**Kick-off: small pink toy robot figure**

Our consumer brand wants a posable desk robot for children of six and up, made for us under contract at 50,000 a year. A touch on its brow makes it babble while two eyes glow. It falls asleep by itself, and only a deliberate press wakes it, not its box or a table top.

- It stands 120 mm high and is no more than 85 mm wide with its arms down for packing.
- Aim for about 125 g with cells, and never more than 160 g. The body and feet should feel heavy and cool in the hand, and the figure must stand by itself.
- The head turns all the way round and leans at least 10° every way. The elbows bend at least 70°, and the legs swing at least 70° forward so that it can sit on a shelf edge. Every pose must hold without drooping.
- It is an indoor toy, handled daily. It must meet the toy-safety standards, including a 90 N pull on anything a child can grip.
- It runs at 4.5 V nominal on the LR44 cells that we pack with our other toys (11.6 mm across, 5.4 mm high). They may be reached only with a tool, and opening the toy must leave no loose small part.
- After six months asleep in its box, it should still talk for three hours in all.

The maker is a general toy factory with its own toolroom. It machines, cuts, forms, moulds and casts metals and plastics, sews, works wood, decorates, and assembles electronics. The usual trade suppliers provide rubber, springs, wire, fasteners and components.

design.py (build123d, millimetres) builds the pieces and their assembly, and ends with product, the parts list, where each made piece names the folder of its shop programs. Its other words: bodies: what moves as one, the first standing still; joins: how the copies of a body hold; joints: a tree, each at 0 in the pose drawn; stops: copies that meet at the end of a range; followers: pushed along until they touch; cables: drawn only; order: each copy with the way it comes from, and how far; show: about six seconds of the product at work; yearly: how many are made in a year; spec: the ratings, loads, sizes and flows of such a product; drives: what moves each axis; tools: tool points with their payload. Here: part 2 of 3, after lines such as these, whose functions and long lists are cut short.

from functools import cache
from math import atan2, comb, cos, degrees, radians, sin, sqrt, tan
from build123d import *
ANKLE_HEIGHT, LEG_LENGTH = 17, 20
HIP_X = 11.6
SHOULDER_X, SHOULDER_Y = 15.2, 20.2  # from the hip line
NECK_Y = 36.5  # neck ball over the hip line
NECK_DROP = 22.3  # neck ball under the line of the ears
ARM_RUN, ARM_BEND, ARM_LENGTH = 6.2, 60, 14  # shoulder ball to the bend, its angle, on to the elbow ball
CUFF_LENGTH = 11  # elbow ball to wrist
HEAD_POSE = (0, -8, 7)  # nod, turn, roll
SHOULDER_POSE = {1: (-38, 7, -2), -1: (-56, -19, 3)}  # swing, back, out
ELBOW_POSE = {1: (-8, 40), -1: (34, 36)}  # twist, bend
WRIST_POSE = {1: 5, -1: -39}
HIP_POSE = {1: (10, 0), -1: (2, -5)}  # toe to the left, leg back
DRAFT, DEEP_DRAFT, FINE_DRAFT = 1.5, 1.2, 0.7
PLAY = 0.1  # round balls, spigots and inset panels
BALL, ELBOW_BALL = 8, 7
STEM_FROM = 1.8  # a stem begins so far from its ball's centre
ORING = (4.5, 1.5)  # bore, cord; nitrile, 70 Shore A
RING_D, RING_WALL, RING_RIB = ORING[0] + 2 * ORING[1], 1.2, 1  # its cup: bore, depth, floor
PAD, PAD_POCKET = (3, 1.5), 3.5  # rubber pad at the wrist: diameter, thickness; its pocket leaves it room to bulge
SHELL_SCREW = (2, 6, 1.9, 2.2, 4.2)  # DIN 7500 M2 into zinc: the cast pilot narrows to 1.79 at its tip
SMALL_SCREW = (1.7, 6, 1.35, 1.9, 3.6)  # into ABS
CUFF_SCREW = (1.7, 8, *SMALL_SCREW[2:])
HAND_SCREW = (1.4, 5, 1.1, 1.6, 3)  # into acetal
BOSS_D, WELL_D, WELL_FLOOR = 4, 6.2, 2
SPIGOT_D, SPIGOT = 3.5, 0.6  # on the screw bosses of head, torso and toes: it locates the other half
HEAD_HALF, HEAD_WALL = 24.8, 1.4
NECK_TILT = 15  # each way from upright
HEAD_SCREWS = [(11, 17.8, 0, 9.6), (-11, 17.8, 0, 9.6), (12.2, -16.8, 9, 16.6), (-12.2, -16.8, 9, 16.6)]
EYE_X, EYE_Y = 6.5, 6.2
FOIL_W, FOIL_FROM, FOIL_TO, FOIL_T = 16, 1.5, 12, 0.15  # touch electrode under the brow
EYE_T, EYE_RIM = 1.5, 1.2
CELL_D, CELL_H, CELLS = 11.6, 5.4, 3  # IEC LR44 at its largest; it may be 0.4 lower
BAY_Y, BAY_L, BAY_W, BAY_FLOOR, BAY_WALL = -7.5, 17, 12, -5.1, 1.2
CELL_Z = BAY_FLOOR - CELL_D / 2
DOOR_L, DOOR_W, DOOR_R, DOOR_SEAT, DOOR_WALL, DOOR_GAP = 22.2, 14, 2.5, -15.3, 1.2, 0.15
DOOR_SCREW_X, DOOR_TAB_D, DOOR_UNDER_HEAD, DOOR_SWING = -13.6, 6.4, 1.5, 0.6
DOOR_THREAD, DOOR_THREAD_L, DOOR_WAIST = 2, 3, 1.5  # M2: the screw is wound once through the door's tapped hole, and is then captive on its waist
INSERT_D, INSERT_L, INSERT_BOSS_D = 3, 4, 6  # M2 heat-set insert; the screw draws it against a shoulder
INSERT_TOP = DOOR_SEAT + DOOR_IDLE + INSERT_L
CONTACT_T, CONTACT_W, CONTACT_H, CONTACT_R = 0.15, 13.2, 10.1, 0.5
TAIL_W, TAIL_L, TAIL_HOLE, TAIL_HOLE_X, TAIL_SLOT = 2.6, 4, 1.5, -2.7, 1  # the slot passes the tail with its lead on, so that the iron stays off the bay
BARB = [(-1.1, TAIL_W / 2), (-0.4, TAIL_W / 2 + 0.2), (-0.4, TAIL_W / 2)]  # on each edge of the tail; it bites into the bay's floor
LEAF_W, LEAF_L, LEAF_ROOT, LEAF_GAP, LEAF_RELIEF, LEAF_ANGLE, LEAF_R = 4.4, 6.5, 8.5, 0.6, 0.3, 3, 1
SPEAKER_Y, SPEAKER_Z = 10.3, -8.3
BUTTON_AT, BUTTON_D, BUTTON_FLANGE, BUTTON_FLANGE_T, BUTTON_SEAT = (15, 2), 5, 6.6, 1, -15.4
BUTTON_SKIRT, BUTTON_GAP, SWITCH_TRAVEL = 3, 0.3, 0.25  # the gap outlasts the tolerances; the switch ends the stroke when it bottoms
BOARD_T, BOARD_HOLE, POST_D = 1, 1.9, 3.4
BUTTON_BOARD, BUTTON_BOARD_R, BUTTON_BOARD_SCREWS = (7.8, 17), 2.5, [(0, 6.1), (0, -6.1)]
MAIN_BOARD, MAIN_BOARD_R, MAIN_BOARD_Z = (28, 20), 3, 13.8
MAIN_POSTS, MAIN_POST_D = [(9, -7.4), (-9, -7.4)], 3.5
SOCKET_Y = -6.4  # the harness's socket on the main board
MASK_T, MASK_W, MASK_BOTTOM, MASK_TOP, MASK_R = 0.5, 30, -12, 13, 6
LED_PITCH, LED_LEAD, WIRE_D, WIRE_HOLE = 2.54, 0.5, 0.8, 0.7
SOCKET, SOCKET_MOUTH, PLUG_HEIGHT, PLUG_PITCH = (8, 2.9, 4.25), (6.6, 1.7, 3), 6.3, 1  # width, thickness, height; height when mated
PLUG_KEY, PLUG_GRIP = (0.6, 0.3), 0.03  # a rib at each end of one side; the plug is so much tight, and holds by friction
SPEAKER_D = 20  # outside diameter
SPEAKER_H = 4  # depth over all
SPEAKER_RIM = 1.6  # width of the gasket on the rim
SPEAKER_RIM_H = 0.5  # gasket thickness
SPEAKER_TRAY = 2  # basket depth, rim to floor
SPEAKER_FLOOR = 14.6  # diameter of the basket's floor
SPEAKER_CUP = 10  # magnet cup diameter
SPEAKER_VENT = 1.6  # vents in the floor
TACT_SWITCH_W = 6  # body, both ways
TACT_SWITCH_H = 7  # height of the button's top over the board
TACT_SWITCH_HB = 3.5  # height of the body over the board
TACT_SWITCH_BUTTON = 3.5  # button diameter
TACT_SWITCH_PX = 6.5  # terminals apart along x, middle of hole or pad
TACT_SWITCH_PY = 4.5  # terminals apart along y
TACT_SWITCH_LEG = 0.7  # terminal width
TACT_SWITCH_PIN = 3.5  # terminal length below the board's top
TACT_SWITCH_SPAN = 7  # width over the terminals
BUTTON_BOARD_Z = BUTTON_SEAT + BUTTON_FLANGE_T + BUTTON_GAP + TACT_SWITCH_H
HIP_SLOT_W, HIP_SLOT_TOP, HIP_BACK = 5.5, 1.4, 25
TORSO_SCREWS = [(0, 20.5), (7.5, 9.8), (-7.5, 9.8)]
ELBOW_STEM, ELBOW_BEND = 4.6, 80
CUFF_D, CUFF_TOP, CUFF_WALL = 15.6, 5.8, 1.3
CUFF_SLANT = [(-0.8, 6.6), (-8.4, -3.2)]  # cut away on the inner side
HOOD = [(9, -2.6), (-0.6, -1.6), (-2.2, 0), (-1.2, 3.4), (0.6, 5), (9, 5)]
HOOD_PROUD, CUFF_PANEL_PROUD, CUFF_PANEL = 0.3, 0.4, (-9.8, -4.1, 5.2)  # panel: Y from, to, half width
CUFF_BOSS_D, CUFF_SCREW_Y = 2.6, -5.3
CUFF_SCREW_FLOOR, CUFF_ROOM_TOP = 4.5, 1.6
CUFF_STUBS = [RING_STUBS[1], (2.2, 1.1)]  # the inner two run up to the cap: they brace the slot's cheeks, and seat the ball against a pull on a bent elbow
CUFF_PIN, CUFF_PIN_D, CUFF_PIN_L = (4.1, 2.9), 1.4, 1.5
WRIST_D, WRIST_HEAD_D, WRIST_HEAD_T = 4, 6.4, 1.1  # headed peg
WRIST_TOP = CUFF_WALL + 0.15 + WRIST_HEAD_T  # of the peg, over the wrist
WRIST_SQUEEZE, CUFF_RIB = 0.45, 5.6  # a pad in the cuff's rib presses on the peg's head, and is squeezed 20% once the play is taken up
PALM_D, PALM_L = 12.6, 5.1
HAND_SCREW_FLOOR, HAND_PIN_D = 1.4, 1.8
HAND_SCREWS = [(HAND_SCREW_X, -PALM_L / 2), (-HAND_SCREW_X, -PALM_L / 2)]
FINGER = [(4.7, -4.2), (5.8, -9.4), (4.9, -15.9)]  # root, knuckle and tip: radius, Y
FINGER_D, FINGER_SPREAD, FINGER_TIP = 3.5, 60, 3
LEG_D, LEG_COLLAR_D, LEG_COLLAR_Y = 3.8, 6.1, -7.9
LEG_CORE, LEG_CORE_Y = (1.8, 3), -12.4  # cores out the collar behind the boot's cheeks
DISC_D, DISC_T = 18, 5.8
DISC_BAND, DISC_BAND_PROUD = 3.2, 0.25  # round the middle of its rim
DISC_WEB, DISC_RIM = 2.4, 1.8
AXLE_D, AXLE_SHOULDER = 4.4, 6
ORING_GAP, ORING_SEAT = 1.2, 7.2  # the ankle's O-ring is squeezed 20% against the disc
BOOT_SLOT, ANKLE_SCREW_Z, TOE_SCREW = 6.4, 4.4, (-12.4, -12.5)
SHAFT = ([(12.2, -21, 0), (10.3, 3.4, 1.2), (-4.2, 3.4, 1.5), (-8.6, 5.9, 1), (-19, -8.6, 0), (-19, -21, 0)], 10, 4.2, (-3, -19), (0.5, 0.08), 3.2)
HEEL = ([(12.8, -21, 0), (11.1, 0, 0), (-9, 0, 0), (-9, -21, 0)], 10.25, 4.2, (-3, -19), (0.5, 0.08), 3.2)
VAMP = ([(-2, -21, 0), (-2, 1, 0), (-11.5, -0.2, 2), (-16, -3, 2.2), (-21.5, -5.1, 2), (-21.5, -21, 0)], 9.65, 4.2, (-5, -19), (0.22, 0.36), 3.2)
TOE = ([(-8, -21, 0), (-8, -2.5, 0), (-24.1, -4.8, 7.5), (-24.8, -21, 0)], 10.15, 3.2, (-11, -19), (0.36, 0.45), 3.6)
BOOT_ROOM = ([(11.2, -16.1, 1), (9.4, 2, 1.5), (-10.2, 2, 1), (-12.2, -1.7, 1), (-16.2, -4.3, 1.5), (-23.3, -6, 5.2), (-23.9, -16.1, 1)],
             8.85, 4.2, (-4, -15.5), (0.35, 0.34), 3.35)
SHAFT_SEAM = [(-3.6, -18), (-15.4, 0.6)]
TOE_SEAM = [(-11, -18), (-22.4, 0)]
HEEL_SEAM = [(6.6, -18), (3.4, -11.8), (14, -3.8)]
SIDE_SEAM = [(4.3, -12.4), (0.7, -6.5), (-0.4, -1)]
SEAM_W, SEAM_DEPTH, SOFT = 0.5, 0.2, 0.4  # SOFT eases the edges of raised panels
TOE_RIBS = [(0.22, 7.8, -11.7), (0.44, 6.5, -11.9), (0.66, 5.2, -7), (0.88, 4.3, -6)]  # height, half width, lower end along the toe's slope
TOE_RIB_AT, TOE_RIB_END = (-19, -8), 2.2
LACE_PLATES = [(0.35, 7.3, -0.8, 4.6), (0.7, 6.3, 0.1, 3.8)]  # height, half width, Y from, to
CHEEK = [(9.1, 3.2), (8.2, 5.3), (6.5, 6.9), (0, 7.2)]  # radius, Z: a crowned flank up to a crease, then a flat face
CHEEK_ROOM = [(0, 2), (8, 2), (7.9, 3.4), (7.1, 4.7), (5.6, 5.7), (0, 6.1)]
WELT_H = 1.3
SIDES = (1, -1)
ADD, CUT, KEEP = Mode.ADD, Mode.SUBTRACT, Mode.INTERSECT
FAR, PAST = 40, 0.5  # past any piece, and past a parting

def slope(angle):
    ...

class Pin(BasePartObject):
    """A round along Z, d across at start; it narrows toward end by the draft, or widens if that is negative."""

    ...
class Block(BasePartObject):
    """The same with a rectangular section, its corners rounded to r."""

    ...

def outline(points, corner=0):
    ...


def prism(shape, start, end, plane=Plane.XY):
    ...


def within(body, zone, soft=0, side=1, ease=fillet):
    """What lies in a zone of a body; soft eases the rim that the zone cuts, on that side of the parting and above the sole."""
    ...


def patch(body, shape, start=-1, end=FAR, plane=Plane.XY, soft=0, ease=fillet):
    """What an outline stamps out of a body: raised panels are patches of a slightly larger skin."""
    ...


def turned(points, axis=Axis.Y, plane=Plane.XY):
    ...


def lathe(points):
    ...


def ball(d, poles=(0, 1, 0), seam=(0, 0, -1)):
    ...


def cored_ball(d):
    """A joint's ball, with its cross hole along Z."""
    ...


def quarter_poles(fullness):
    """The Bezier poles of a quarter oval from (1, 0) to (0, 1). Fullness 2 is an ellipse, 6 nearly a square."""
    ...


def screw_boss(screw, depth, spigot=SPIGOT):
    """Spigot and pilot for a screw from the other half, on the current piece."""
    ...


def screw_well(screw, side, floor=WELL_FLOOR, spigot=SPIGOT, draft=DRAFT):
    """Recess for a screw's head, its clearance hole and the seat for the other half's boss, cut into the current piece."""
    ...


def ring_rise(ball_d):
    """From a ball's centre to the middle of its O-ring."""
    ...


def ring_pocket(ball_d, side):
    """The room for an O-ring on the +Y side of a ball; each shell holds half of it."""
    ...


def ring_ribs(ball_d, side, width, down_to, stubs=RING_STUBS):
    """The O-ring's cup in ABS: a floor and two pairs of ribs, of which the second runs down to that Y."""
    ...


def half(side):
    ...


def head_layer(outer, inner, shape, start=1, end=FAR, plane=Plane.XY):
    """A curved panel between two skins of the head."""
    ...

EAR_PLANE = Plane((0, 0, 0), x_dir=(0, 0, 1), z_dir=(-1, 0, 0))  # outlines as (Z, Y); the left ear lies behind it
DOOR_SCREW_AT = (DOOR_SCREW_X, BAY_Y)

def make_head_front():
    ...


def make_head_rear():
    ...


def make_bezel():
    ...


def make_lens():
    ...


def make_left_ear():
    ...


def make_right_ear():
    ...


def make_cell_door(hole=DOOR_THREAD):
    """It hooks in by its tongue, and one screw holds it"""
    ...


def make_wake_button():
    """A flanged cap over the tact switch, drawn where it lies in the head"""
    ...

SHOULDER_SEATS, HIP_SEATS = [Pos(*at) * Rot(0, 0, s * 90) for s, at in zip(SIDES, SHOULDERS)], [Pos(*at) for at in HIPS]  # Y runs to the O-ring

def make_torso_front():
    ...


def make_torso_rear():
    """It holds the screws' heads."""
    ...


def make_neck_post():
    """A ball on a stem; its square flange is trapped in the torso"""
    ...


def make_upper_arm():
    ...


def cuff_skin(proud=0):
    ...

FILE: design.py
def elbow_slot(grow=0):
    """Room for the arm's stem from straight to fully bent."""
    r = ELBOW_STEM / 2 + PLAY + grow
    with BuildPart() as slot:
        with BuildSketch():
            add(outline([(0, 0), (r, 0), (r, 20), (0, 20)]))
            add(outline([(0, 0), (0, 20), (-20 * sin(radians(ELBOW_BEND / 2)), 20), (-20 * sin(radians(ELBOW_BEND)), 20 * cos(radians(ELBOW_BEND)))]))
            with Locations(Rot(0, 0, ELBOW_BEND)):
                add(outline([(0, 0), (-r, 0), (-r, 20), (0, 20)]))
        extrude(amount=r + PLAY, taper=2)
    return slot.part


def wrist_bore(grow=0):
    r = WRIST_D / 2 + PLAY + grow
    return turned([(0, -FAR), (r, -FAR), (r, CUFF_WALL + 0.6 - CUFF_LENGTH), (0, CUFF_WALL + 0.6 - CUFF_LENGTH)], plane=Plane.XY.rotated((0, 90, 0)))


ELBOW_SEAT = Rot(0, 0, 180)  # Y runs to the O-ring


def cuff_slant(inset=0):
    """The plane that cuts the cuff away on the inner side, or the inside of that wall."""
    (x0, y0), (x1, y1) = CUFF_SLANT
    return Plane((x0, y0, 0), z_dir=(y1 - y0, x0 - x1, 0.5)).offset(-inset)


def cuff_half():
    """One half of the left cuff, on the front side: a shell, with the elbow's seat in its cap and ribs for the O-ring and the wrist's pad."""
    low, high, wide = CUFF_PANEL
    floor, r = CUFF_WALL - CUFF_LENGTH, CUFF_D / 2
    peg = WRIST_TOP - CUFF_LENGTH
    seat = peg - WRIST_SQUEEZE + PAD[1]
    upright = Plane.XY.rotated((0, 90, 0))
    with BuildPart() as room:
        add(turned([(0, floor), (r, floor + 0.2), (r, CUFF_ROOM_TOP - 0.2), (0, CUFF_ROOM_TOP)], plane=upright))
        add(cuff_skin(-CUFF_WALL), mode=KEEP)
        split(bisect_by=cuff_slant(CUFF_WALL), keep=Keep.BOTTOM)
        add(ELBOW_SEAT * ring_ribs(ELBOW_BALL, 1, CUFF_D, -CUFF_ROOM_TOP, CUFF_STUBS), mode=CUT)
        with Locations((0, (peg + 0.3 + seat + RING_RIB) / 2)):
            Block(CUFF_RIB, seat + RING_RIB - peg - 0.3, -1, 9, -1, mode=CUT)
        with Locations((0, CUFF_SCREW_Y)):
            Pin(SPIGOT_D, -1, 9, -0.5, mode=CUT)
    with BuildPart() as cuff:
        add(cuff_skin())
        add(patch(cuff_skin(HOOD_PROUD), outline(HOOD, 0.8), soft=HOOD_PROUD + 0.1))
        add(patch(cuff_skin(CUFF_PANEL_PROUD), outline([(-9, low), (-wide, low + 0.2), (-wide, high - 0.2), (-9, high)], 0.4)))
        Pin(CUFF_BOSS_D + 1.2, r - 2, r, 25)
        half(1)
        split(bisect_by=cuff_slant(), keep=Keep.BOTTOM)
        add(room.part, mode=CUT)
        add(turned([(0, peg), (PAD_POCKET / 2, peg), (PAD_POCKET / 2, seat), (0, seat + 0.05)], plane=upright), mode=CUT)
        add(elbow_slot(), mode=CUT)
        add(ELBOW_SEAT * ring_pocket(ELBOW_BALL, 1), mode=CUT)
        add(ball(ELBOW_BALL + 2 * PLAY), mode=CUT)
        add(wrist_bore(), mode=CUT)
    return cuff.part


@cache
def make_left_cuff_front():
    with BuildPart() as cuff:
        add(cuff_half())
        with Locations((0, CUFF_SCREW_Y)):
            screw_boss(CUFF_SCREW, CUFF_D / 2 - CUFF_WALL, 0)
        with Locations(CUFF_PIN):
            Pin(CUFF_PIN_D, 0, -CUFF_PIN_L, 3)
    return cuff.part


@cache
def make_left_cuff_rear():
    with BuildPart() as well:
        with Locations((0, CUFF_SCREW_Y)):
            Pin(CUFF_SCREW[4] + 2 * RING_RIB, -RING_D / 2 - 0.05, -CUFF_D / 2, -DRAFT)
        add(cuff_skin(-CUFF_WALL / 2), mode=KEEP)
    with BuildPart() as cuff:
        add(mirror(cuff_half(), Plane.XY, mode=Mode.PRIVATE))
        add(well.part)
        with Locations((0, CUFF_SCREW_Y)):
            screw_well(CUFF_SCREW, -1, CUFF_SCREW_FLOOR, 0)
        with Locations(CUFF_PIN):
            Pin(CUFF_PIN_D + PLAY, 0, -CUFF_PIN_L - 0.5, mode=CUT)
    return cuff.part


def make_right_cuff_front():
    return mirror(make_left_cuff_front(), Plane.YZ)


def make_right_cuff_rear():
    return mirror(make_left_cuff_rear(), Plane.YZ)


def finger_points(angle):
    """Root, knuckle and tip of the finger that stands so many degrees round the palm from +Z."""
    return [Vector(r * sin(radians(angle)), y, r * cos(radians(angle))) for r, y in FINGER]


def finger(angle):
    """A finger in one piece: three lengths, and a barrel on its knuckle."""
    root, knuckle, tip = finger_points(angle)
    r, first, second = FINGER_D / 2, (knuckle - root).length, (tip - knuckle).length - FINGER_TIP
    with BuildPart() as end:
        Pin(FINGER_D - 0.5, second - 0.2, second + FINGER_TIP, 0)
        fillet(end.edges().sort_by(Axis.Z)[-1], 1.1)
    with BuildPart() as digit:
        with Locations(Plane(root, z_dir=knuckle - root)):
            add(lathe([(0, 0), (r - 0.4, 0), (r, 0.5), (r, first), (r - 0.3, first + 0.3), (0, first + 0.3)]))
        with Locations(Plane(knuckle, z_dir=tip - knuckle)):
            add(lathe([(0, -0.6), (r - 0.3, -0.6), (r, 0.5), (r - 0.1, second - 0.1), (r - 0.35, second + 0.1), (0, second + 0.1)]))
            add(end.part)
        with Locations(Plane(knuckle + Vector(root.X, 0, root.Z).normalized() * 1.2, z_dir=(0, 1, 0))):
            add(lathe([(0, -1.3), (0.85, -1.25), (1.15, -0.95), (1.15, 0.95), (0.85, 1.25), (0, 1.3)]))
    return digit.part


def hand_half(side, angles):
    """Half of the round palm and of its headed wrist peg, with the fingers at those angles."""
    r, peg, head = PALM_D / 2, WRIST_D / 2, WRIST_HEAD_D / 2
    under = WRIST_TOP - WRIST_HEAD_T
    with BuildPart() as hand:
        add(turned([(0, 0.2 - PALM_L), (r - 0.3, -PALM_L), (r, 0.3 - PALM_L), (r, -0.2), (peg, -0.05), (peg, under), (head, under + 0.05),
                    (head, WRIST_TOP - 0.25), (head - 0.2, WRIST_TOP - 0.1), (0, WRIST_TOP)], plane=Plane.XY.rotated((0, side * 90, 0))))
        half(side)
        add([finger(angle) for angle in angles])
    return hand.part


def make_hand_back():
    with BuildPart() as hand:
        add(hand_half(1, (0, FINGER_SPREAD, -FINGER_SPREAD)))
        with Locations((0, -PALM_L / 2)):
            Pin(HAND_PIN_D + PLAY, 0, 4.5, 1, mode=CUT)
        with Locations(*HAND_SCREWS):
            screw_boss(HAND_SCREW, 4.1, 0)
    return hand.part


def make_hand_thumb():
    with BuildPart() as hand:
        add(hand_half(-1, (180,)))
        with Locations((0, -PALM_L / 2)):
            Pin(HAND_PIN_D, 0, 1.5, 3)
        with Locations(*HAND_SCREWS):
            screw_well(HAND_SCREW, -1, HAND_SCREW_FLOOR, 0)
    return hand.part


# ---- legs and boots

def make_leg():
    """Hip ball, stem and collar, and the disc that is hinged between the boot's cheeks."""
    r, t, web, bore = DISC_D / 2, DISC_T / 2, DISC_WEB / 2, AXLE_D / 2 + PLAY
    rim, band = r - DISC_BAND_PROUD - 0.05, DISC_BAND / 2
    side = [(bore, web), (r - DISC_RIM - 0.3, web), (r - DISC_RIM, t), (rim - 0.3, t), (rim - 0.05, t - 0.25), (rim, band + 0.15), (r - 0.05, band)]
    stem, collar, top = LEG_D / 2, LEG_COLLAR_D / 2, LEG_COLLAR_Y
    with BuildPart() as leg:
        with Locations((0, -LEG_LENGTH)):
            add(turned([*side, (r, 0), *[(x, -z) for x, z in side[::-1]]], Axis.Z, Plane.XZ))
        add(turned([(0, -STEM_FROM), (stem, -STEM_FROM), (stem, top), (collar - 0.7, top - 0.05), (collar, top - 1.3), (collar, top - 3.3),
                    (collar - 0.9, top - 4.3), (0, top - 4.4)]))
        add(cored_ball(BALL))
        with Locations((0, LEG_CORE_Y)):
            for s in SIDES:
                Block(*LEG_CORE, s * (web - 0.2), s * DISC_T, -DRAFT, 0.7, mode=CUT)
    return leg.part


def swell(sizes, proud=0):
    """Half a rounded body: its outline runs out along Z, and rolls over into a flat, leaning side."""
    corners, width, lean, (cx, cy), (less_x, less_y), fullness = sizes
    top, bottom, front = max(y for _, y, _ in corners) - cy, cy - min(y for _, y, _ in corners), cx - min(x for x, _, _ in corners)

    def across(p):
        for kept, out in quarter_poles(fullness):
            inward = slope(DRAFT) * out * width - proud
            x = cx + (p.X - cx) * (1 - less_x * (1 - kept) - inward / front)
            y = cy + (p.Y - cy) * (1 - less_y * (1 - kept) ** 1.5 - inward / (top if p.Y > cy else bottom))
            yield Vector(x, y, (width + proud - (y + ANKLE_HEIGHT) * slope(lean) + PAST) * out - PAST)

    bends, nets = [], []
    for k, (x, y, leg) in enumerate(corners):
        here = Vector(x, y)
        before, after = (here + (Vector(corners[i % len(corners)][:2]) - here).normalized() * leg for i in (k - 1, k + 1))
        bends.append([before, here, after] if leg else [here])
    for bend, following in zip(bends, bends[1:] + bends[:1]):
        nets += [[list(across(p)) for p in run] for run in (bend, [bend[-1], following[0]]) if len(run) > 1]
    caps = [Face(Wire([Edge.make_bezier(*[row[end] for row in net]) for net in nets])) for end in (0, -1)]
    return Solid(Shell([Face.make_bezier_surface(net) for net in nets] + caps))


def drafted(points, shift, corner=0):
    """An outline drawn out along Z while it moves by shift, which gives its working edges draft."""
    with BuildPart() as solid:
        with BuildSketch(Plane.XY.offset(-2)):
            add(outline(points, corner))
        extrude(amount=15, dir=(*shift, 15))
    return solid.part


def ankle_room(grow=0):
    with BuildPart() as room:
        Pin(DISC_D + 0.6 + 2 * grow, -0.5, BOOT_SLOT / 2 + grow)
    return room.part


@cache
def boot_skin():
    """The outside of a boot's half, on the +Z side."""
    low = -ANKLE_HEIGHT - 1
    slanted = Plane(TOE_RIB_AT, x_dir=(0, 0, 1), z_dir=(-1, 1, 0))
    with BuildPart() as groove:
        add(drafted([*SIDE_SEAM, *[(x + SEAM_W, y) for x, y in SIDE_SEAM[::-1]]], (0, 0)))
        add(swell(SHAFT, -SEAM_DEPTH), mode=CUT)
    with BuildPart() as cheek:
        with BuildSketch(Plane.XZ.rotated((0, 0, -90))):
            with BuildLine():
                ThreePointArc(*CHEEK[:3])
                Polyline(*CHEEK[2:], (0, CHEEK[0][1]), CHEEK[0])
            make_face()
        revolve()
    with BuildPart() as boot:
        add(within(swell(SHAFT), drafted([*SHAFT_SEAM, (-20, 12), (20, 12), (20, low)], (0.4, 0)), SOFT))
        add(groove.part, mode=CUT)
        for height, wide, y0, y1 in LACE_PLATES:
            plate = outline([(-3, y0), (wide, y0 + 0.2), (wide - 0.4, y1 - 0.2), (-3, y1)], 1)
            add(patch(swell(SHAFT, height), plate, 7, FAR, EAR_PLANE, SOFT))
        add(within(swell(HEEL), drafted([*HEEL_SEAM, (16, low)], (0.1, -0.3), 1), SOFT))
        add(swell(VAMP))
        add(within(swell(TOE), drafted([*TOE_SEAM, (-30, 0), (-30, low)], (-0.4, 0)), SOFT))
        for k, (height, wide, bottom) in enumerate(TOE_RIBS):
            rib = outline([(-3, bottom), (wide, bottom + 0.3), (wide, TOE_RIB_END - 0.2 * k - 0.5), (-3, TOE_RIB_END - 0.2 * k)], 0.7)
            add(patch(swell(TOE, height), rib, -6, FAR, slanted, SOFT))
        add(cheek.part)
        add(prism(outline([(0, low), (SHAFT[1] - 0.1, low), (SHAFT[1] - 0.2, WELT_H - ANKLE_HEIGHT), (0, WELT_H + 0.3 - ANKLE_HEIGHT)]), 3, 14, EAR_PLANE))
        split(bisect_by=Plane((0, -ANKLE_HEIGHT, 0), z_dir=(0, 1, -slope(FINE_DRAFT))))
        half(1)
    return boot.part


def boot_half(ankle_boss, boss_face, toe_boss):
    with BuildPart() as room:
        add([swell(BOOT_ROOM), ankle_room(), lathe(CHEEK_ROOM)])
        with Locations(TOE_SCREW):
            Pin(toe_boss, -1, 12, -DRAFT, mode=CUT)
            with Locations((0, -3)):  # tied to the sole
                Block(toe_boss - 2.6, 3, -1, 12, -DRAFT, mode=CUT)
        Pin(ankle_boss, boss_face, 12, -DRAFT, mode=CUT)
    with BuildPart() as boot:
        add(boot_skin())
        add(room.part, mode=CUT)
        Pin(ankle_boss, boss_face, CHEEK[1][1], -DRAFT)
    return boot.part


AXLE_END = DISC_WEB / 2 + ORING_GAP + SPIGOT


@cache
def make_left_boot_outer():
    with BuildPart() as boot:
        add(boot_half(AXLE_SHOULDER, DISC_WEB / 2, BOSS_D))
        Pin(AXLE_D, DISC_WEB / 2, -AXLE_END, 1)
        Pin(SHELL_SCREW[2], -AXLE_END, 3, FINE_DRAFT, mode=CUT)
        with Locations(TOE_SCREW):
            screw_boss(SHELL_SCREW, 5)
    return boot.part


@cache
def make_right_boot_inner():
    with BuildPart() as boot:
        add(boot_half(ORING_SEAT, AXLE_END - SPIGOT, WELL_D))
        screw_well(SHELL_SCREW, 1, ANKLE_SCREW_Z, 0)
        Pin(AXLE_D + PLAY, AXLE_END, 0, -4, mode=CUT)
        with Locations(TOE_SCREW):
            screw_well(SHELL_SCREW, 1)
    return boot.part


def make_right_boot_outer():
    return mirror(make_left_boot_outer(), Plane.XY)


def make_left_boot_inner():
    return mirror(make_right_boot_inner(), Plane.XY)


# ---- small made pieces

def make_friction_pad():
    with BuildPart() as pad:
        Pin(PAD[0], 0, PAD[1], 0)
    return pad.part


EYES = [(EYE_X, EYE_Y), (-EYE_X, EYE_Y)]
MASK_HOLES = [(*eye, 4) for eye in EYES] + [(*post, 3) for post in MAIN_POSTS]  # X, Y, diameter


def make_eye_mask():
    with BuildPart() as mask:
        with BuildSketch():
            with Locations((0, (MASK_TOP + MASK_BOTTOM) / 2)):
                RectangleRounded(MASK_W, MASK_TOP - MASK_BOTTOM, MASK_R)
            for x, y, d in MASK_HOLES:
                with Locations((x, y)):
                    Circle(d / 2, mode=CUT)
        extrude(amount=MASK_T)
    return mask.part


def make_cell_contact():
    """A plate with a solder tail along -X, and a spring leaf lanced from it."""
    bend = radians(LEAF_ANGLE) * (LEAF_R + 0.5 * CONTACT_T)
    with BuildPart() as contact:
        with BuildSketch():
            with Locations((CONTACT_H / 2, 0)):
                RectangleRounded(CONTACT_H, CONTACT_W, CONTACT_R)
            with Locations((-TAIL_L / 2, 0)):
                Rectangle(TAIL_L, TAIL_W)
            add([outline([(x, s * y) for x, y in BARB[::-s]]) for s in SIDES])
            with Locations((TAIL_HOLE_X, 0)):
                Circle(TAIL_HOLE / 2, mode=CUT)
            with Locations((LEAF_ROOT + (LEAF_RELIEF - LEAF_L - LEAF_GAP) / 2, 0)):
                RectangleRounded(LEAF_L + LEAF_GAP + LEAF_RELIEF, LEAF_W + 2 * LEAF_GAP, 0.2, mode=CUT)
            with Locations((LEAF_ROOT + 0.25, 0)):
                Rectangle(0.5, LEAF_W)
        extrude(amount=CONTACT_T)
        with BuildSketch(Plane.YZ.offset(LEAF_ROOT)), Locations((0, CONTACT_T / 2)):
            Rectangle(LEAF_W, CONTACT_T)
        knee = Axis((LEAF_ROOT, 0, CONTACT_T + LEAF_R), (0, 1, 0))
        revolve(axis=knee, revolution_arc=LEAF_ANGLE)
        with BuildSketch(Plane(Plane.YZ.offset(LEAF_ROOT).location * Pos(0, CONTACT_T + LEAF_R) * Rot(LEAF_ANGLE, 0, 0))), Locations((0, -LEAF_R - CONTACT_T / 2)):
            Rectangle(LEAF_W, CONTACT_T)
        extrude(amount=bend - LEAF_L)
    return contact.part


LED_HOLES = [(x + s * LED_PITCH / 2, y) for x, y in EYES for s in (1, -1)]
TOUCH_PAD = (0, 7.7)
WAYS = ["minus", "speaker-", "speaker+", "wake return", "wake", "plus"]  # of the harness, from pin 1
SWITCH_HOLES = [(s * TACT_SWITCH_PY / 2, t * TACT_SWITCH_PX / 2) for s in SIDES for t in SIDES]
BUTTON_PADS = [(2.4, 0), (-2.4, 0)]


def make_main_board():
    with BuildPart() as board:
        with BuildSketch():
            RectangleRounded(*MAIN_BOARD, MAIN_BOARD_R)
            for spots, d in ((MAIN_POSTS, BOARD_HOLE), (LED_HOLES, 0.9), ([TOUCH_PAD], WIRE_HOLE)):
                with Locations(*spots):
                    Circle(d / 2, mode=CUT)
        extrude(amount=BOARD_T)
    return board.part


def make_button_board():
    with BuildPart() as board:
        with BuildSketch():
            RectangleRounded(*BUTTON_BOARD, BUTTON_BOARD_R)
            for spots, d in ((BUTTON_BOARD_SCREWS, BOARD_HOLE), (SWITCH_HOLES, 1.1), (BUTTON_PADS, WIRE_HOLE)):
                with Locations(*spots):
                    Circle(d / 2, mode=CUT)
        extrude(amount=BOARD_T)
    return board.part


# ---- bought parts

def pan_head_screw(shank, d, head_d, head_h):
    with BuildPart() as screw:
        add(lathe([*shank, (head_d / 2, 0), (head_d / 2, 0.55 * head_h), (0.34 * head_d, head_h), (0, head_h)]))
        with Locations(Rot(0, 0, 0), Rot(0, 0, 90)):
            Block(d * 1.1, d * 0.26, head_h, head_h * 0.45, 5, mode=CUT)
    return screw.part


def make_tapping_screw(sizes):
    d, length = sizes[:2]
    return pan_head_screw([(0, -length), (0.1 * d, -length), (d / 2, 0.8 * d - length), (d / 2, 0)], d, 1.9 * d, 0.83 * d)


DOOR_SCREW_L = 8


def make_door_screw():
    length, waist, r = DOOR_SCREW_L, DOOR_SCREW_L - DOOR_THREAD_L, DOOR_THREAD / 2
    return pan_head_screw([(0, -length), (r - 0.25, -length), (r, 0.25 - length), (r, -waist), (DOOR_WAIST / 2, 0.2 - waist), (DOOR_WAIST / 2, 0)], 2 * r, 3.8, 1.5)


def make_door_insert():
    with BuildPart() as insert:
        Pin(INSERT_D, 0, -INSERT_L, 0)
        Pin(DOOR_THREAD, 0, -INSERT_L, 0, mode=CUT)
    return insert.part


def plug_nose(grip=0):
    """What the socket's mouth and the plug have in common; its ribs let it in one way round only."""
    width, thickness, depth = SOCKET_MOUTH
    with BuildPart() as nose:
        Block(width + grip, thickness + grip, SOCKET[2] - depth, SOCKET[2], 0)
        with Locations(*[(s * (width - PLUG_KEY[0]) / 2, (thickness + PLUG_KEY[1]) / 2) for s in SIDES]):
            Block(*PLUG_KEY, SOCKET[2] - depth, SOCKET[2], 0)
    return nose.part


def make_harness_socket():
    with BuildPart() as socket:
        Block(*SOCKET[:2], 0, SOCKET[2], 0)
        add(plug_nose(), mode=CUT)
    return socket.part


def make_harness_plug():
    with BuildPart() as plug:
        add(plug_nose(PLUG_GRIP))
        Block(SOCKET[0], SOCKET[1] - PLAY, SOCKET[2], PLUG_HEIGHT, 0)
    return plug.part


def make_cell():
    r = CELL_D / 2
    return lathe([(0, 0), (r - 0.3, 0), (r, 0.3), (r, CELL_H - 0.9), (r - 0.5, CELL_H - 0.4), (4.6, CELL_H - 0.4), (4.4, CELL_H), (0, CELL_H)])


def make_led():
    with BuildPart() as led:
        Pin(3.8, 0, 1, 0)
        Pin(3, 1, 5.2, 0)
        fillet(led.edges().sort_by(Axis.Z)[-1], 1.4)
        with Locations((LED_PITCH / 2, 0), (-LED_PITCH / 2, 0)):
            Block(LED_LEAD, LED_LEAD, 0, -BOARD_T - 1, 0)
    return led.part


def make_touch_foil():
    with BuildSketch() as tape, Locations((0, (FOIL_FROM + FOIL_TO) / 2)):
        Rectangle(FOIL_W, FOIL_TO - FOIL_FROM)
    return head_layer(-HEAD_WALL, -HEAD_WALL - FOIL_T, tape.sketch, -FAR, -10, Plane.XZ)


def make_o_ring():
    with BuildPart() as ring:
        Torus(sum(ORING) / 2, ORING[1] / 2)
    return ring.part

def make_speaker_basket():
    a, b, g = SPEAKER_D / 2 - SPEAKER_RIM - 0.8, SPEAKER_FLOOR / 2, -SPEAKER_RIM_H
    with BuildPart() as basket:
        with BuildSketch(Plane.XZ):  # 0.5 mm sheet, pressed to a tray with a flat rim
            with BuildLine():
                Polyline((0, -SPEAKER_TRAY), (b, -SPEAKER_TRAY), (a, g), (SPEAKER_D / 2, g), (SPEAKER_D / 2, g - 0.5),
                         (a + 0.5, g - 0.5), (b + 0.4, -SPEAKER_TRAY - 0.5), (0, -SPEAKER_TRAY - 0.5), close=True)
            make_face()
        revolve(axis=Axis.Z)
        with PolarLocations((SPEAKER_CUP + SPEAKER_FLOOR) / 4, 6):
            Cylinder(SPEAKER_VENT / 2, 100, mode=Mode.SUBTRACT)
        with Locations((0, 0, -SPEAKER_H)):
            Cylinder(SPEAKER_CUP / 2, SPEAKER_H - SPEAKER_TRAY, align=(Align.CENTER, Align.CENTER, Align.MIN))  # the magnet in its cup
        fillet(basket.edges().group_by(Axis.Z)[0], 0.5)
    return basket.part


def make_speaker_cone():
    a, g, c = SPEAKER_D / 2 - SPEAKER_RIM, -SPEAKER_RIM_H, SPEAKER_CUP * 0.36
    roll, low = 0.07 * SPEAKER_D, -SPEAKER_TRAY + 0.6
    with BuildPart() as cone:
        with BuildSketch(Plane.XZ):  # rim, roll, cone and dome: one curve drawn twice, 0.25 mm apart
            with BuildLine():
                for up in (0, 0.25):
                    Line((a - 0.02, g + up), (a - 0.8, g + up))
                    ThreePointArc((a - 0.8, g + up), (a - 0.8 - roll / 2, g + up + 0.1 * roll), (a - 0.8 - roll, g + up))
                    Line((a - 0.8 - roll, g + up), (c, low + up))
                    ThreePointArc((c, low + up), (c / 2, low + up + 0.19 * c), (0, low + up + 0.25 * c))
                Line((a - 0.02, g), (a - 0.02, g + 0.25))
                Line((0, low + 0.25 * c), (0, low + 0.25 * c + 0.25))
            make_face()
        revolve(axis=Axis.Z)
    return cone.part


def make_speaker_gasket():
    with BuildPart() as gasket:
        Cylinder(SPEAKER_D / 2, SPEAKER_RIM_H, align=(Align.CENTER, Align.CENTER, Align.MAX))
        Cylinder(SPEAKER_D / 2 - SPEAKER_RIM, SPEAKER_RIM_H, align=(Align.CENTER, Align.CENTER, Align.MAX), mode=Mode.SUBTRACT)
    return gasket.part


def make_speaker_terminals():
    wide, hanging = (SPEAKER_FLOOR - SPEAKER_CUP) / 2 - 0.6, (Align.CENTER, Align.CENTER, Align.MAX)
    with BuildPart() as terminals, Locations((0, -(SPEAKER_FLOOR + SPEAKER_CUP) / 4, -SPEAKER_TRAY - 0.5)):
        Box(SPEAKER_CUP * 0.38, wide, 0.6, align=hanging)
        with Locations(*[(s * SPEAKER_CUP * 0.1, 0, -0.6) for s in SIDES]):
            Cylinder(wide * 0.4, 0.2, align=hanging)  # solder
    return terminals.part


def make_tact_switch_body():
    side, pin = TACT_SWITCH_W / 2, TACT_SWITCH_PX / 2
    # each leg is kinked, so that it holds in the board until it is soldered
    leg = [(side - 0.3, 1), (side - 0.3, 1.3), (pin + 0.15, 1.3), (pin + 0.15, 0), (TACT_SWITCH_SPAN / 2, -1), (pin + 0.15, -2), (pin + 0.1, -TACT_SWITCH_PIN),
           (pin - 0.1, -TACT_SWITCH_PIN), (pin - 0.15, -2), (TACT_SWITCH_SPAN / 2 - 0.3, -1), (pin - 0.15, 0), (pin - 0.15, 1)]
    with BuildPart() as body:
        with Locations((0, 0, (TACT_SWITCH_HB - 0.4) / 2)):
            Box(TACT_SWITCH_W, TACT_SWITCH_W, TACT_SWITCH_HB - 0.4)
        with Locations((0, 0, TACT_SWITCH_HB - 0.2)):
            Box(TACT_SWITCH_W - 0.3, TACT_SWITCH_W - 0.3, 0.4)  # the steel cover
        with Locations(*[(s * 0.38 * TACT_SWITCH_W, t * 0.38 * TACT_SWITCH_W, TACT_SWITCH_HB + 0.1) for s in (-1, 1) for t in (-1, 1)]):
            Cylinder(0.07 * TACT_SWITCH_W, 0.2)  # the pegs that rivet it on
        with Locations((0, 0, TACT_SWITCH_HB)):
            Cylinder(TACT_SWITCH_BUTTON / 2 + 0.1, 2.6, mode=Mode.SUBTRACT)
        for y in (-TACT_SWITCH_PY / 2, TACT_SWITCH_PY / 2):
            with BuildSketch(Plane.XZ.offset(y)):
                with BuildLine():
                    Polyline(*leg, close=True)
                make_face()
                mirror(about=Plane.YZ)
            extrude(amount=TACT_SWITCH_LEG / 2, both=True)
    return body.part


def make_tact_switch_button():
    with BuildPart() as button:
        Pin(TACT_SWITCH_BUTTON, TACT_SWITCH_HB - 0.8, TACT_SWITCH_H, 0)
        chamfer(button.faces().sort_by(Axis.Z)[-1].edges(), 0.15)
    return button.part


# ---- where everything stands

FLIP = Rot(0, 180, 0)
TORSO_AT = Pos(0, 0, ANKLE_HEIGHT + LEG_LENGTH) * Rot(90, 0, 0)
NECK_AT = TORSO_AT * Pos(0, NECK_Y)
HEAD_AT = NECK_AT * Rot(HEAD_POSE[0], 0, HEAD_POSE[2]) * Rot(0, HEAD_POSE[1], 0) * Pos(0, NECK_DROP)
MAIN_BOARD_AT = HEAD_AT * Pos(0, 0, MAIN_BOARD_Z) * FLIP
BUTTON_BOARD_AT = HEAD_AT * Pos(*BUTTON_AT, BUTTON_BOARD_Z + BOARD_T) * FLIP
SWITCH_AT = BUTTON_BOARD_AT * Pos(0, 0, BOARD_T) * Rot(0, 0, 90)
SOCKET_AT = MAIN_BOARD_AT * Pos(0, SOCKET_Y, BOARD_T)
SPEAKER_AT = HEAD_AT * Pos(0, SPEAKER_Y, SPEAKER_Z) * Rot(180, 0, 0)
CONTACT_AT = {s: HEAD_AT * Plane((s * BAY_L / 2, BAY_Y, BAY_FLOOR), x_dir=(0, 0, -1), z_dir=(-s, 0, 0)).location for s in SIDES}
ARM_AT, STEM_AT, CUFF_AT, HAND_AT, LEG_AT, BOOT_AT = {}, {}, {}, {}, {}, {}
for s in SIDES:
    swing, back, out = SHOULDER_POSE[s]
    shoulder = TORSO_AT * Pos(s * SHOULDER_X, SHOULDER_Y) * Rot(swing, s * back, s * out)
    ARM_AT[s] = shoulder if s > 0 else shoulder * FLIP
    STEM_AT[s] = shoulder * Pos(s * ARM_RUN, 0) * Rot(0, 0, s * (90 - ARM_BEND)) * Pos(0, -ARM_LENGTH) * Rot(0, s * ELBOW_POSE[s][0], 0)
    CUFF_AT[s] = STEM_AT[s] * Rot(0, 0, -s * ELBOW_POSE[s][1])
    HAND_AT[s] = CUFF_AT[s] * Pos(0, -CUFF_LENGTH) * Rot(0, s * (90 + WRIST_POSE[s]), 0)
    LEG_AT[s] = TORSO_AT * Pos(s * HIP_X, 0) * Rot(0, 90 + HIP_POSE[s][0], HIP_POSE[s][1])
    BOOT_AT[s] = LEG_AT[s] * Pos(0, -LEG_LENGTH) * Rot(0, 0, -HIP_POSE[s][1])


def ring_at(seat, ball_d=BALL):
    return seat * Pos(0, ring_rise(ball_d)) * Rot(90, 0, 0)


def spot(frame, x=0, y=0, z=0):
    return [round(v, 3) for v in (frame * Pos(x, y, z)).position]


def way(frame, x=0, y=0, z=0):
    return [round(v, 5) for v in ((frame * Pos(x, y, z)).position - frame.position).normalized()]


if __name__ == "__main__":
    pad, cell, contact, led = make_friction_pad(), make_cell(), make_cell_contact(), make_led()
    arm, hand_back, hand_thumb, leg, o_ring = make_upper_arm(), make_hand_back(), make_hand_thumb(), make_leg(), make_o_ring()
    shell_screw, small_screw, cuff_screw, hand_screw = (make_tapping_screw(sizes) for sizes in (SHELL_SCREW, SMALL_SCREW, CUFF_SCREW, HAND_SCREW))
    inward = {1: FLIP, -1: Location()}  # the boots' screws go in from the inner side
    assembly = Compound(children=[
        TORSO_AT * make_torso_front(),  # Torso front-1
        TORSO_AT * make_torso_rear(),  # Torso rear-1
        NECK_AT * make_neck_post(),  # Neck post-1
        *[ring_at(TORSO_AT * seat) * o_ring for seat in SHOULDER_SEATS + HIP_SEATS],  # Ball O-ring
        *[TORSO_AT * Pos(x, y, -WELL_FLOOR) * FLIP * shell_screw for x, y in TORSO_SCREWS],  # Shell screw
        HEAD_AT * make_head_front(),  # Head front-1
        HEAD_AT * make_head_rear(),  # Head rear-1
        HEAD_AT * make_bezel(),  # Bezel-1
        HEAD_AT * make_lens(),  # Lens-1
        HEAD_AT * make_left_ear(),  # Left ear-1
        HEAD_AT * make_right_ear(),  # Right ear-1
        ring_at(HEAD_AT * Pos(0, -NECK_DROP)) * o_ring,  # Ball O-ring-5
        *[HEAD_AT * Pos(x, y, joint - WELL_FLOOR) * FLIP * small_screw for x, y, joint, _ in HEAD_SCREWS],  # Small screw
        HEAD_AT * make_touch_foil(),  # Touch foil-1
        HEAD_AT * Pos(0, 0, MAIN_BOARD_Z) * make_eye_mask(),  # Eye mask-1
        MAIN_BOARD_AT * make_main_board(),  # Main board-1
        *[HEAD_AT * Pos(x, y, MAIN_BOARD_Z) * led for x, y in EYES],  # Eye LED
        *[MAIN_BOARD_AT * Pos(x, y, BOARD_T) * small_screw for x, y in MAIN_POSTS],  # Small screw
        SOCKET_AT * make_harness_socket(),  # Harness socket-1
        SOCKET_AT * make_harness_plug(),  # Harness plug-1
        SPEAKER_AT * make_speaker_basket(),  # Speaker basket-1
        SPEAKER_AT * make_speaker_cone(),  # Speaker cone-1
        SPEAKER_AT * make_speaker_gasket(),  # Speaker gasket-1
        SPEAKER_AT * make_speaker_terminals(),  # Speaker terminals-1
        HEAD_AT * make_wake_button(),  # Wake button-1
        BUTTON_BOARD_AT * make_button_board(),  # Button board-1
        SWITCH_AT * make_tact_switch_body(),  # Switch body-1
        SWITCH_AT * make_tact_switch_button(),  # Switch button-1
        *[BUTTON_BOARD_AT * Pos(x, y) * FLIP * small_screw for x, y in BUTTON_BOARD_SCREWS],  # Small screw
        *[CONTACT_AT[s] * contact for s in SIDES],  # Cell contact
        *[HEAD_AT * Pos((CELLS / 2 - k) * CELL_H, BAY_Y, CELL_Z) * Rot(0, -90, 0) * cell for k in range(CELLS)],  # Cell
        HEAD_AT * make_cell_door(),  # Cell door-1
        HEAD_AT * Pos(*DOOR_SCREW_AT, INSERT_TOP) * make_door_insert(),  # Door insert-1
        HEAD_AT * Pos(*DOOR_SCREW_AT, DOOR_SEAT - DOOR_UNDER_HEAD) * FLIP * make_door_screw(),  # Door screw-1
        *[ARM_AT[s] * arm for s in SIDES],  # Upper arm
        CUFF_AT[1] * make_left_cuff_front(),  # Left cuff front-1
        CUFF_AT[1] * make_left_cuff_rear(),  # Left cuff rear-1
        CUFF_AT[-1] * make_right_cuff_front(),  # Right cuff front-1
        CUFF_AT[-1] * make_right_cuff_rear(),  # Right cuff rear-1
        *[ring_at(CUFF_AT[s] * ELBOW_SEAT, ELBOW_BALL) * o_ring for s in SIDES],  # Ball O-ring
        *[CUFF_AT[s] * Pos(0, CUFF_SCREW_Y, -CUFF_SCREW_FLOOR) * FLIP * cuff_screw for s in SIDES],  # Cuff screw
        *[HAND_AT[s] * hand_back for s in SIDES],  # Hand back
        *[HAND_AT[s] * hand_thumb for s in SIDES],  # Hand thumb
        *[HAND_AT[s] * Pos(x, y, -HAND_SCREW_FLOOR) * FLIP * hand_screw for s in SIDES for x, y in HAND_SCREWS],  # Hand screw
        *[CUFF_AT[s] * Pos(0, WRIST_TOP - WRIST_SQUEEZE - CUFF_LENGTH) * Rot(-90, 0, 0) * pad for s in SIDES],  # Friction pad
        *[LEG_AT[s] * leg for s in SIDES],  # Leg
        BOOT_AT[1] * make_left_boot_outer(),  # Left boot outer-1
        BOOT_AT[1] * make_left_boot_inner(),  # Left boot inner-1
        BOOT_AT[-1] * make_right_boot_outer(),  # Right boot outer-1
        BOOT_AT[-1] * make_right_boot_inner(),  # Right boot inner-1
        *[BOOT_AT[s] * inward[s] * Pos(0, 0, (DISC_WEB + ORING_GAP) / 2) * o_ring for s in SIDES],  # Ankle O-ring
        *[BOOT_AT[s] * Pos(x, y, -s * z) * inward[s] * shell_screw for s in SIDES for x, y, z in ((0, 0, ANKLE_SCREW_Z), (*TOE_SCREW, WELL_FLOOR))],  # Shell screw
    ])


def made(name, material, finish):
    return {name: {"folder": name.lower().replace(" ", "_"), "material": material, "finish": finish}}


def copies(name, *numbers):
    return [f"{name}-{n}" for n in numbers]


PINK_PAINT, PINK, WHITE, BLACK = "#d81b6a paint", "#d81b6a plastic", "white plastic", "black plastic"
SPEAKER, SWITCH = "small loudspeaker 20 x 4, 100 ohm, 0.25 W", "tactile switch 6 x 6 x 7, through-hole, 3.5 N"
SPEAKER_PARTS = [f"Speaker {part}-1" for part in ("basket", "cone", "gasket", "terminals")]
HANDS = {1: "left", -1: "right"}
NUMBER = {1: 1, -1: 2}

pieces = {
    **made("Torso front", "zinc", PINK_PAINT), **made("Torso rear", "zinc", PINK_PAINT),
    **made("Left boot outer", "zinc", PINK_PAINT), **made("Left boot inner", "zinc", PINK_PAINT),
    **made("Right boot outer", "zinc", PINK_PAINT), **made("Right boot inner", "zinc", PINK_PAINT),
    **made("Head front", "ABS", WHITE), **made("Head rear", "ABS", WHITE), **made("Cell door", "ABS", WHITE), **made("Wake button", "ABS", WHITE),
    **made("Left ear", "ABS", PINK), **made("Right ear", "ABS", PINK),
    **made("Bezel", "ABS", "silver paint"), **made("Lens", "PC", "#061230 clear"), **made("Eye mask", "PET", BLACK),
    **made("Left cuff front", "ABS", WHITE), **made("Left cuff rear", "ABS", WHITE),
    **made("Right cuff front", "ABS", WHITE), **made("Right cuff rear", "ABS", WHITE),
    **made("Neck post", "acetal (POM)", BLACK), **made("Upper arm", "acetal (POM)", BLACK), **made("Leg", "acetal (POM)", BLACK),
    **made("Hand back", "acetal (POM)", BLACK), **made("Hand thumb", "acetal (POM)", BLACK),
    **made("Friction pad", "rubber NBR", "black rubber"),
    **made("Cell contact", "stainless spring steel 301", "nickel"),
    **made("Main board", "FR4", "green"), **made("Button board", "FR4", "green"),
    "Shell screw": {"bought": "thread-rolling pan head screw DIN 7500 C M2 x 6, cross recess", "material": "steel", "finish": "zinc steel", "grams": 0.23,
                    "threads": [{"male": True, "d": SHELL_SCREW[0], "pitch": -0.4, "from": [0, 0, 0], "to": [0, 0, -SHELL_SCREW[1]]}]},
    "Small screw": {"bought": "TAPPING 1.7x6"}, "Cuff screw": {"bought": "TAPPING 1.7x8"}, "Hand screw": {"bought": "TAPPING 1.4x5"},
    "Door screw": {"bought": "captive pan head screw M2 x 8, cross recess, waisted shank", "material": "steel", "finish": "zinc steel", "grams": 0.24,
                   "threads": [{"male": True, "d": DOOR_THREAD, "pitch": 0.4, "from": [0, 0, DOOR_THREAD_L - DOOR_SCREW_L], "to": [0, 0, -DOOR_SCREW_L]}]},
    "Door insert": {"bought": "INSERT M2x4"},
    "Ankle O-ring": {"bought": "ORING 4.5x1.5"}, "Ball O-ring": {"bought": "ORING 4.5x1.5"},
    "Harness socket": {"bought": "JST SH socket BM06B-SRSS-TB, 6 ways, 1 A", "material": "pa6", "finish": WHITE, "grams": 0.12},
    "Harness plug": {"bought": "JST SH plug SHR-06V-S-B, keyed, with six crimped 30 AWG leads", "material": "pbt", "finish": WHITE, "grams": 0.08},
    "Cell": {"bought": "alkaline button cell LR44, 1.5 V, 0.12 Ah", "material": "steel", "finish": "nickel", "grams": 1.9},
    "Eye LED": {"bought": "leaded LED 3 mm, blue, 3 V 20 mA", "material": "epoxy", "finish": "#30b0ff plastic", "grams": 0.15},
    "Speaker basket": {"bought": SPEAKER, "material": "zinc steel", "finish": "zinc steel", "grams": 2.4},
    "Speaker cone": {"bought": SPEAKER, "material": "paper or polyester film", "finish": "black", "grams": 0.08, "flexible": True},
    "Speaker gasket": {"bought": SPEAKER, "material": "grey board", "finish": "grey", "grams": 0.04},
    "Speaker terminals": {"bought": SPEAKER, "material": "epoxy board with solder pads", "finish": "green", "grams": 0.01},
    "Touch foil": {"bought": "self-adhesive copper foil tape, 12 wide", "material": "copper", "finish": "copper", "grams": 0.1, "flexible": True},
    "Switch body": {"bought": SWITCH, "material": "pa6", "finish": BLACK, "grams": 0.25},
    "Switch button": {"bought": SWITCH, "material": "pom", "finish": "grey plastic", "grams": 0.058},
}
pieces["Cell contact"]["flexible"] = True

bodies = {
    "torso": ["Torso front-1", "Torso rear-1", "Neck post-1", *copies("Ball O-ring", 1, 2, 3, 4), *copies("Shell screw", 1, 2, 3)],
    "head": ["Head front-1", "Head rear-1", "Bezel-1", "Lens-1", "Left ear-1", "Right ear-1", "Ball O-ring-5", "Harness socket-1", "Harness plug-1",
             "Touch foil-1", "Eye mask-1", "Main board-1", *copies("Eye LED", 1, 2), *copies("Small screw", *range(1, 9)), *SPEAKER_PARTS,
             "Button board-1", "Switch body-1", *copies("Cell contact", 1, 2), *copies("Cell", 1, 2, 3), "Cell door-1", "Door insert-1", "Door screw-1"],
    "wake button": ["Wake button-1"],
    "switch button": ["Switch button-1"],
}
# The contacts are pushed down their grooves, and their barbs hold them; the foil has its own adhesive; the insert is pressed in hot.
joins = [["Bezel-1", "Head front-1", "glue"], ["Touch foil-1", "Head front-1", "glue"], ["Speaker gasket-1", "Head rear-1", "glue"],
         ["Left ear-1", "Head rear-1", "glue"], ["Right ear-1", "Head rear-1", "glue"], ["Door insert-1", "Head rear-1", "press"],
         ["Switch body-1", "Button board-1", "solder"], ["Harness socket-1", "Main board-1", "solder"], ["Harness plug-1", "Harness socket-1", "press"],
         *[[contact, "Head rear-1", "press"] for contact in copies("Cell contact", 1, 2)], *[[led, "Main board-1", "solder"] for led in copies("Eye LED", 1, 2)]]

# The eleven joints of the figure are posed by hand and held by friction. Ranges count from the pose as drawn.
# A ball's swing ends where its stem meets the socket's rim or slot, an ankle's where the leg meets the end of the boot's slot.
FULL_TURN = [-180, 180]  # a ball has no stop about its stem: it turns on all round
NECK_RANGE = {"tilt": [HEAD_POSE[2] - NECK_TILT, HEAD_POSE[2] + NECK_TILT], "lean": [-14.5, 16.5]}
SHOULDER_RANGE = {1: {"tilt": [-27.5, 20.5], "lean": [-17.5, 31]}, -1: {"tilt": [-27.5, 10.5], "lean": [-7, 40.5]}}
WAKE_STROKE = BUTTON_GAP + SWITCH_TRAVEL  # the switch's dome returns the button by its own travel; over the gap the button floats
BEND = {1: "tilt", -1: "lean"}  # which of an elbow's two swings lies in the cuff's slot
ELBOW_SIDEWAYS, HIP_SIDEWAYS, HIP_FORWARD, ANKLE_RANGE = 2, 8, 80, (-36, 50)
STRAIGHT = {s: {f"{HANDS[s]} elbow.{BEND[s]}": -s * ELBOW_POSE[s][1]} for s in SIDES}
ARMS_UP = {**STRAIGHT[1], **STRAIGHT[-1], "left shoulder.turn": -70, "right shoulder.turn": -40}
joints = [
    {"name": "neck", "type": "ball", "on": "torso", "moves": "head", "at": spot(NECK_AT), "axis": [0, 0, 1], "holds_by": ["Ball O-ring-5", "Neck post-1"],
     "range": {**NECK_RANGE, "turn": FULL_TURN}},
    *[{"name": name, "type": "slide", "on": "head", "moves": f"{name} button", "at": spot(HEAD_AT, *BUTTON_AT, BUTTON_SEAT), "axis": way(HEAD_AT, z=1),
       "range": [0, stroke]} for name, stroke in (("wake", WAKE_STROKE), ("switch", SWITCH_TRAVEL))],
]
stops = [{"joint": "wake", "at": 0, "between": ["Wake button-1", "Head rear-1"]},
         {"joint": "wake", "at": WAKE_STROKE, "between": ["Wake button-1", "Switch button-1"]}]
for s in SIDES:
    side, Side, n, back, bent = HANDS[s], HANDS[s].title(), NUMBER[s], HIP_POSE[s][1], ELBOW_POSE[s][1]
    bodies[f"{side} upper arm"] = [f"Upper arm-{n}"]
    bodies[f"{side} forearm"] = [f"{Side} cuff front-1", f"{Side} cuff rear-1", f"Ball O-ring-{5 + n}", f"Friction pad-{n}", f"Cuff screw-{n}"]
    bodies[f"{side} hand"] = [f"Hand back-{n}", f"Hand thumb-{n}", *copies("Hand screw", 2 * n - 1, 2 * n)]
    bodies[f"{side} leg"] = [f"Leg-{n}"]
    bodies[f"{side} boot"] = [f"{Side} boot outer-1", f"{Side} boot inner-1", f"Ankle O-ring-{n}", *copies("Shell screw", 2 + 2 * n, 3 + 2 * n)]
    joints += [
        {"name": f"{side} shoulder", "type": "ball", "on": "torso", "moves": f"{side} upper arm", "at": spot(ARM_AT[s]), "axis": [1, 0, 0],
         "range": {**SHOULDER_RANGE[s], "turn": FULL_TURN}, "after": {**STRAIGHT[s], "neck.tilt": 0 if s > 0 else 20},
         "holds_by": [f"Ball O-ring-{n}", f"Upper arm-{n}"]},
        {"name": f"{side} elbow", "type": "ball", "on": f"{side} upper arm", "moves": f"{side} forearm", "at": spot(STEM_AT[s]), "axis": way(STEM_AT[s], y=1),
         "range": {BEND[s]: sorted([-s * bent, s * (ELBOW_BEND - bent)]), BEND[-s]: [-ELBOW_SIDEWAYS, ELBOW_SIDEWAYS], "turn": FULL_TURN},
         "after": {"left shoulder.turn": -30}, "holds_by": [f"Ball O-ring-{5 + n}", f"Upper arm-{n}"]},
        {"name": f"{side} wrist", "type": "hinge", "on": f"{side} forearm", "moves": f"{side} hand", "at": spot(HAND_AT[s]), "axis": way(HAND_AT[s], y=1),
         "holds_by": [f"Friction pad-{n}", f"Hand back-{n}"]},
        {"name": f"{side} hip", "type": "ball", "on": "torso", "moves": f"{side} leg", "at": spot(LEG_AT[s]), "axis": [0, 0, 1],
         "range": {"tilt": [-HIP_SIDEWAYS, HIP_SIDEWAYS], "lean": [back - HIP_BACK, back + HIP_FORWARD], "turn": FULL_TURN},
         "after": {**ARMS_UP, f"{HANDS[-s]} hip.lean": 70}, "holds_by": [f"Ball O-ring-{2 + n}", f"Leg-{n}"], "lifted": True},
        {"name": f"{side} ankle", "type": "hinge", "on": f"{side} leg", "moves": f"{side} boot", "at": spot(BOOT_AT[s]), "axis": way(BOOT_AT[s], z=1),
         "range": [end + back for end in ANKLE_RANGE], "after": ARMS_UP, "holds_by": [f"Ankle O-ring-{n}", f"Leg-{n}"], "lifted": True},
    ]
    stops += [{"joint": f"{side} ankle", "at": end + back, "between": [f"Leg-{n}", f"{Side} boot outer-1"]} for end in ANKLE_RANGE]


def put(names, frame=None, z=1, travel=30):
    """A step of the order: the pieces come along the Z of a frame, from that side."""
    step = {"put": [names] if isinstance(names, str) else names}
    return step | {"from": way(frame, z=z), "travel": travel} if frame else step


# Every lead is soldered to its contact, speaker, board or foil before that goes into a shell; the cell leads are first threaded through the bay's slots.
# The plug goes into its socket just before the head is shut; the wires are no steps of their own
order = []
for s in SIDES:
    side, Side, n = HANDS[s], HANDS[s].title(), NUMBER[s]
    order += [
        {"group": f"{side} hand", "steps": [put(f"Hand back-{n}"), put(f"Hand thumb-{n}", HAND_AT[s], -1),
                                            put(copies("Hand screw", 2 * n - 1, 2 * n), HAND_AT[s], -1)]},
        {"group": f"{side} cuff rear", "steps": [put(f"{Side} cuff rear-1"), put([f"Friction pad-{n}", f"Ball O-ring-{5 + n}"], CUFF_AT[s]), put(f"@{side} hand", CUFF_AT[s])]},
        {"group": f"{side} leg", "steps": [put(f"{Side} boot outer-1"), put(f"Leg-{n}", BOOT_AT[s], -s), put(f"Ankle O-ring-{n}", BOOT_AT[s], -s),
                                           put(f"{Side} boot inner-1", BOOT_AT[s], -s), put(copies("Shell screw", 2 + 2 * n, 3 + 2 * n), BOOT_AT[s], -s)]},
    ]
order += [
    {"group": "main board", "steps": [put("Main board-1"), put("Harness socket-1", HEAD_AT, -1), put(copies("Eye LED", 1, 2), HEAD_AT)]},
    {"group": "button board", "steps": [put("Button board-1"), put(["Switch body-1", "Switch button-1"], HEAD_AT, -1)]},
    {"group": "face", "steps": [put("Head front-1"), put("Lens-1", HEAD_AT), put("Bezel-1", HEAD_AT), put("Touch foil-1", HEAD_AT, -1),
                                put("Eye mask-1", HEAD_AT, -1), put("@main board", HEAD_AT, -1), put(copies("Small screw", 5, 6), HEAD_AT, -1),
                                put("Harness plug-1", HEAD_AT, -1)]},
    {"group": "back of head", "steps": [put("Head rear-1"), put("Door insert-1", HEAD_AT), put(copies("Cell contact", 1, 2), HEAD_AT, -1),
                                        put(SPEAKER_PARTS, HEAD_AT), put("Wake button-1", HEAD_AT), put("@button board", HEAD_AT),
                                        put(copies("Small screw", 7, 8), HEAD_AT), put("Right ear-1", HEAD_AT, travel=40),
                                        {"put": ["Left ear-1"], "path": [[2 * EYE_T * v for v in way(HEAD_AT, z=1)], [30 * v for v in way(HEAD_AT, x=1)]]},
                                        put("Ball O-ring-5", HEAD_AT)]},
    put("Torso rear-1"), put(copies("Ball O-ring", 1, 2, 3, 4), TORSO_AT), put("Neck post-1", TORSO_AT),
    *[put(f"@{HANDS[s]} leg", TORSO_AT, travel=60) for s in SIDES], put(copies("Upper arm", 1, 2), TORSO_AT),
    put("Torso front-1", TORSO_AT, travel=50), put(copies("Shell screw", 1, 2, 3), TORSO_AT, -1),
    *[step for s in SIDES for step in ({"put": [f"@{HANDS[s]} cuff rear"], "path": [[4.5 * v for v in way(CUFF_AT[s], z=-1)], [s * 30, 0, 0]]},
                                       put(f"{HANDS[s].title()} cuff front-1", CUFF_AT[s]), put(f"Cuff screw-{NUMBER[s]}", CUFF_AT[s], -1, 12))],
    put("@back of head", HEAD_AT, -1, 60), put("@face", HEAD_AT, travel=60), put(copies("Small screw", 1, 2, 3, 4), HEAD_AT, -1),
    *[put(cell, HEAD_AT, -1) for cell in copies("Cell", 1, 3, 2)],
    {"put": ["Cell door-1"], "turn": {"at": spot(HEAD_AT, DOOR_L / 2, BAY_Y, DOOR_SEAT - 5.4), "axis": way(HEAD_AT, y=-1), "angle": 19},
     "from": way(HEAD_AT, -0.2, 0, -1), "travel": 30},
    put("Door screw-1", HEAD_AT, -1),
]


def wire(colour, *route):
    """A 30 AWG wire through points of the head, each with its heading."""
    return {"d": WIRE_D, "finish": f"{colour} plastic", "through": [["head", spot(HEAD_AT, *at), way(HEAD_AT, *heading)] for at, heading in route]}


def lead(colour, name, *route, side=1):
    """A wire of the harness, from its way of the plug; side mirrors its route."""
    start = ((WAYS.index(name) - (len(WAYS) - 1) / 2) * PLUG_PITCH, SOCKET_Y, MAIN_BOARD_Z - BOARD_T - PLUG_HEIGHT)
    return wire(colour, (start, BACKWARD), *[((side * u, v, w), (side * a, b, c)) for (u, v, w), (a, b, c) in route])


# One rail: 4.5 V from the three LR44 cells, about 20 mA while the toy speaks, under 10 uA asleep; it never leaves the head.
# The voice peaks at 40 mA, which the board's 220 uF bridges. At 1.2 V and 7 ohm a cell the rail is 3.3 V and each eye has 2 mA; the chip runs down to 2 V.
# All six wires from the rear shell end in one keyed plug. Red and black: the cell contacts; a MOSFET guards against reversed cells.
# Yellow and white: the voice chip's bridge to the speaker. Green and grey: the wake switch to its input.
# Blue stays within the face: the touch foil to its input. The two LEDs stand on the board.
# There are no motors, and no stop circuit but the sleep timer.
# Each wire of the harness has a loop of slack, so that a finger reaches the plug while the face is held off.
BACKWARD, UP, DOWN, LEFT, RIGHT = (0, 0, -1), (0, 1, 0), (0, -1, 0), (1, 0, 0), (-1, 0, 0)
CELL_LEAD = [((2.5, -9.6, 3.3), DOWN), ((6.5, -13, 3.6), LEFT), ((12, -8, 4), UP), ((12, 2, 4), UP), ((8.8, 5.2, 3.6), RIGHT), ((5.6, 2, 2.4), DOWN),
             ((4.6, -3.8, -0.6), (0, -1, -0.5)), (((BAY_L - CONTACT_T) / 2, BAY_Y, BAY_FLOOR - TAIL_HOLE_X), LEFT)]
SPEAKER_TAG = (SPEAKER_Y + (SPEAKER_FLOOR + SPEAKER_CUP) / 4, SPEAKER_Z + SPEAKER_TRAY + 1.3)
BUTTON_TAGS = [((BUTTON_AT[0] - x, BUTTON_AT[1] + y, BUTTON_BOARD_Z + BOARD_T), BACKWARD) for x, y in BUTTON_PADS]
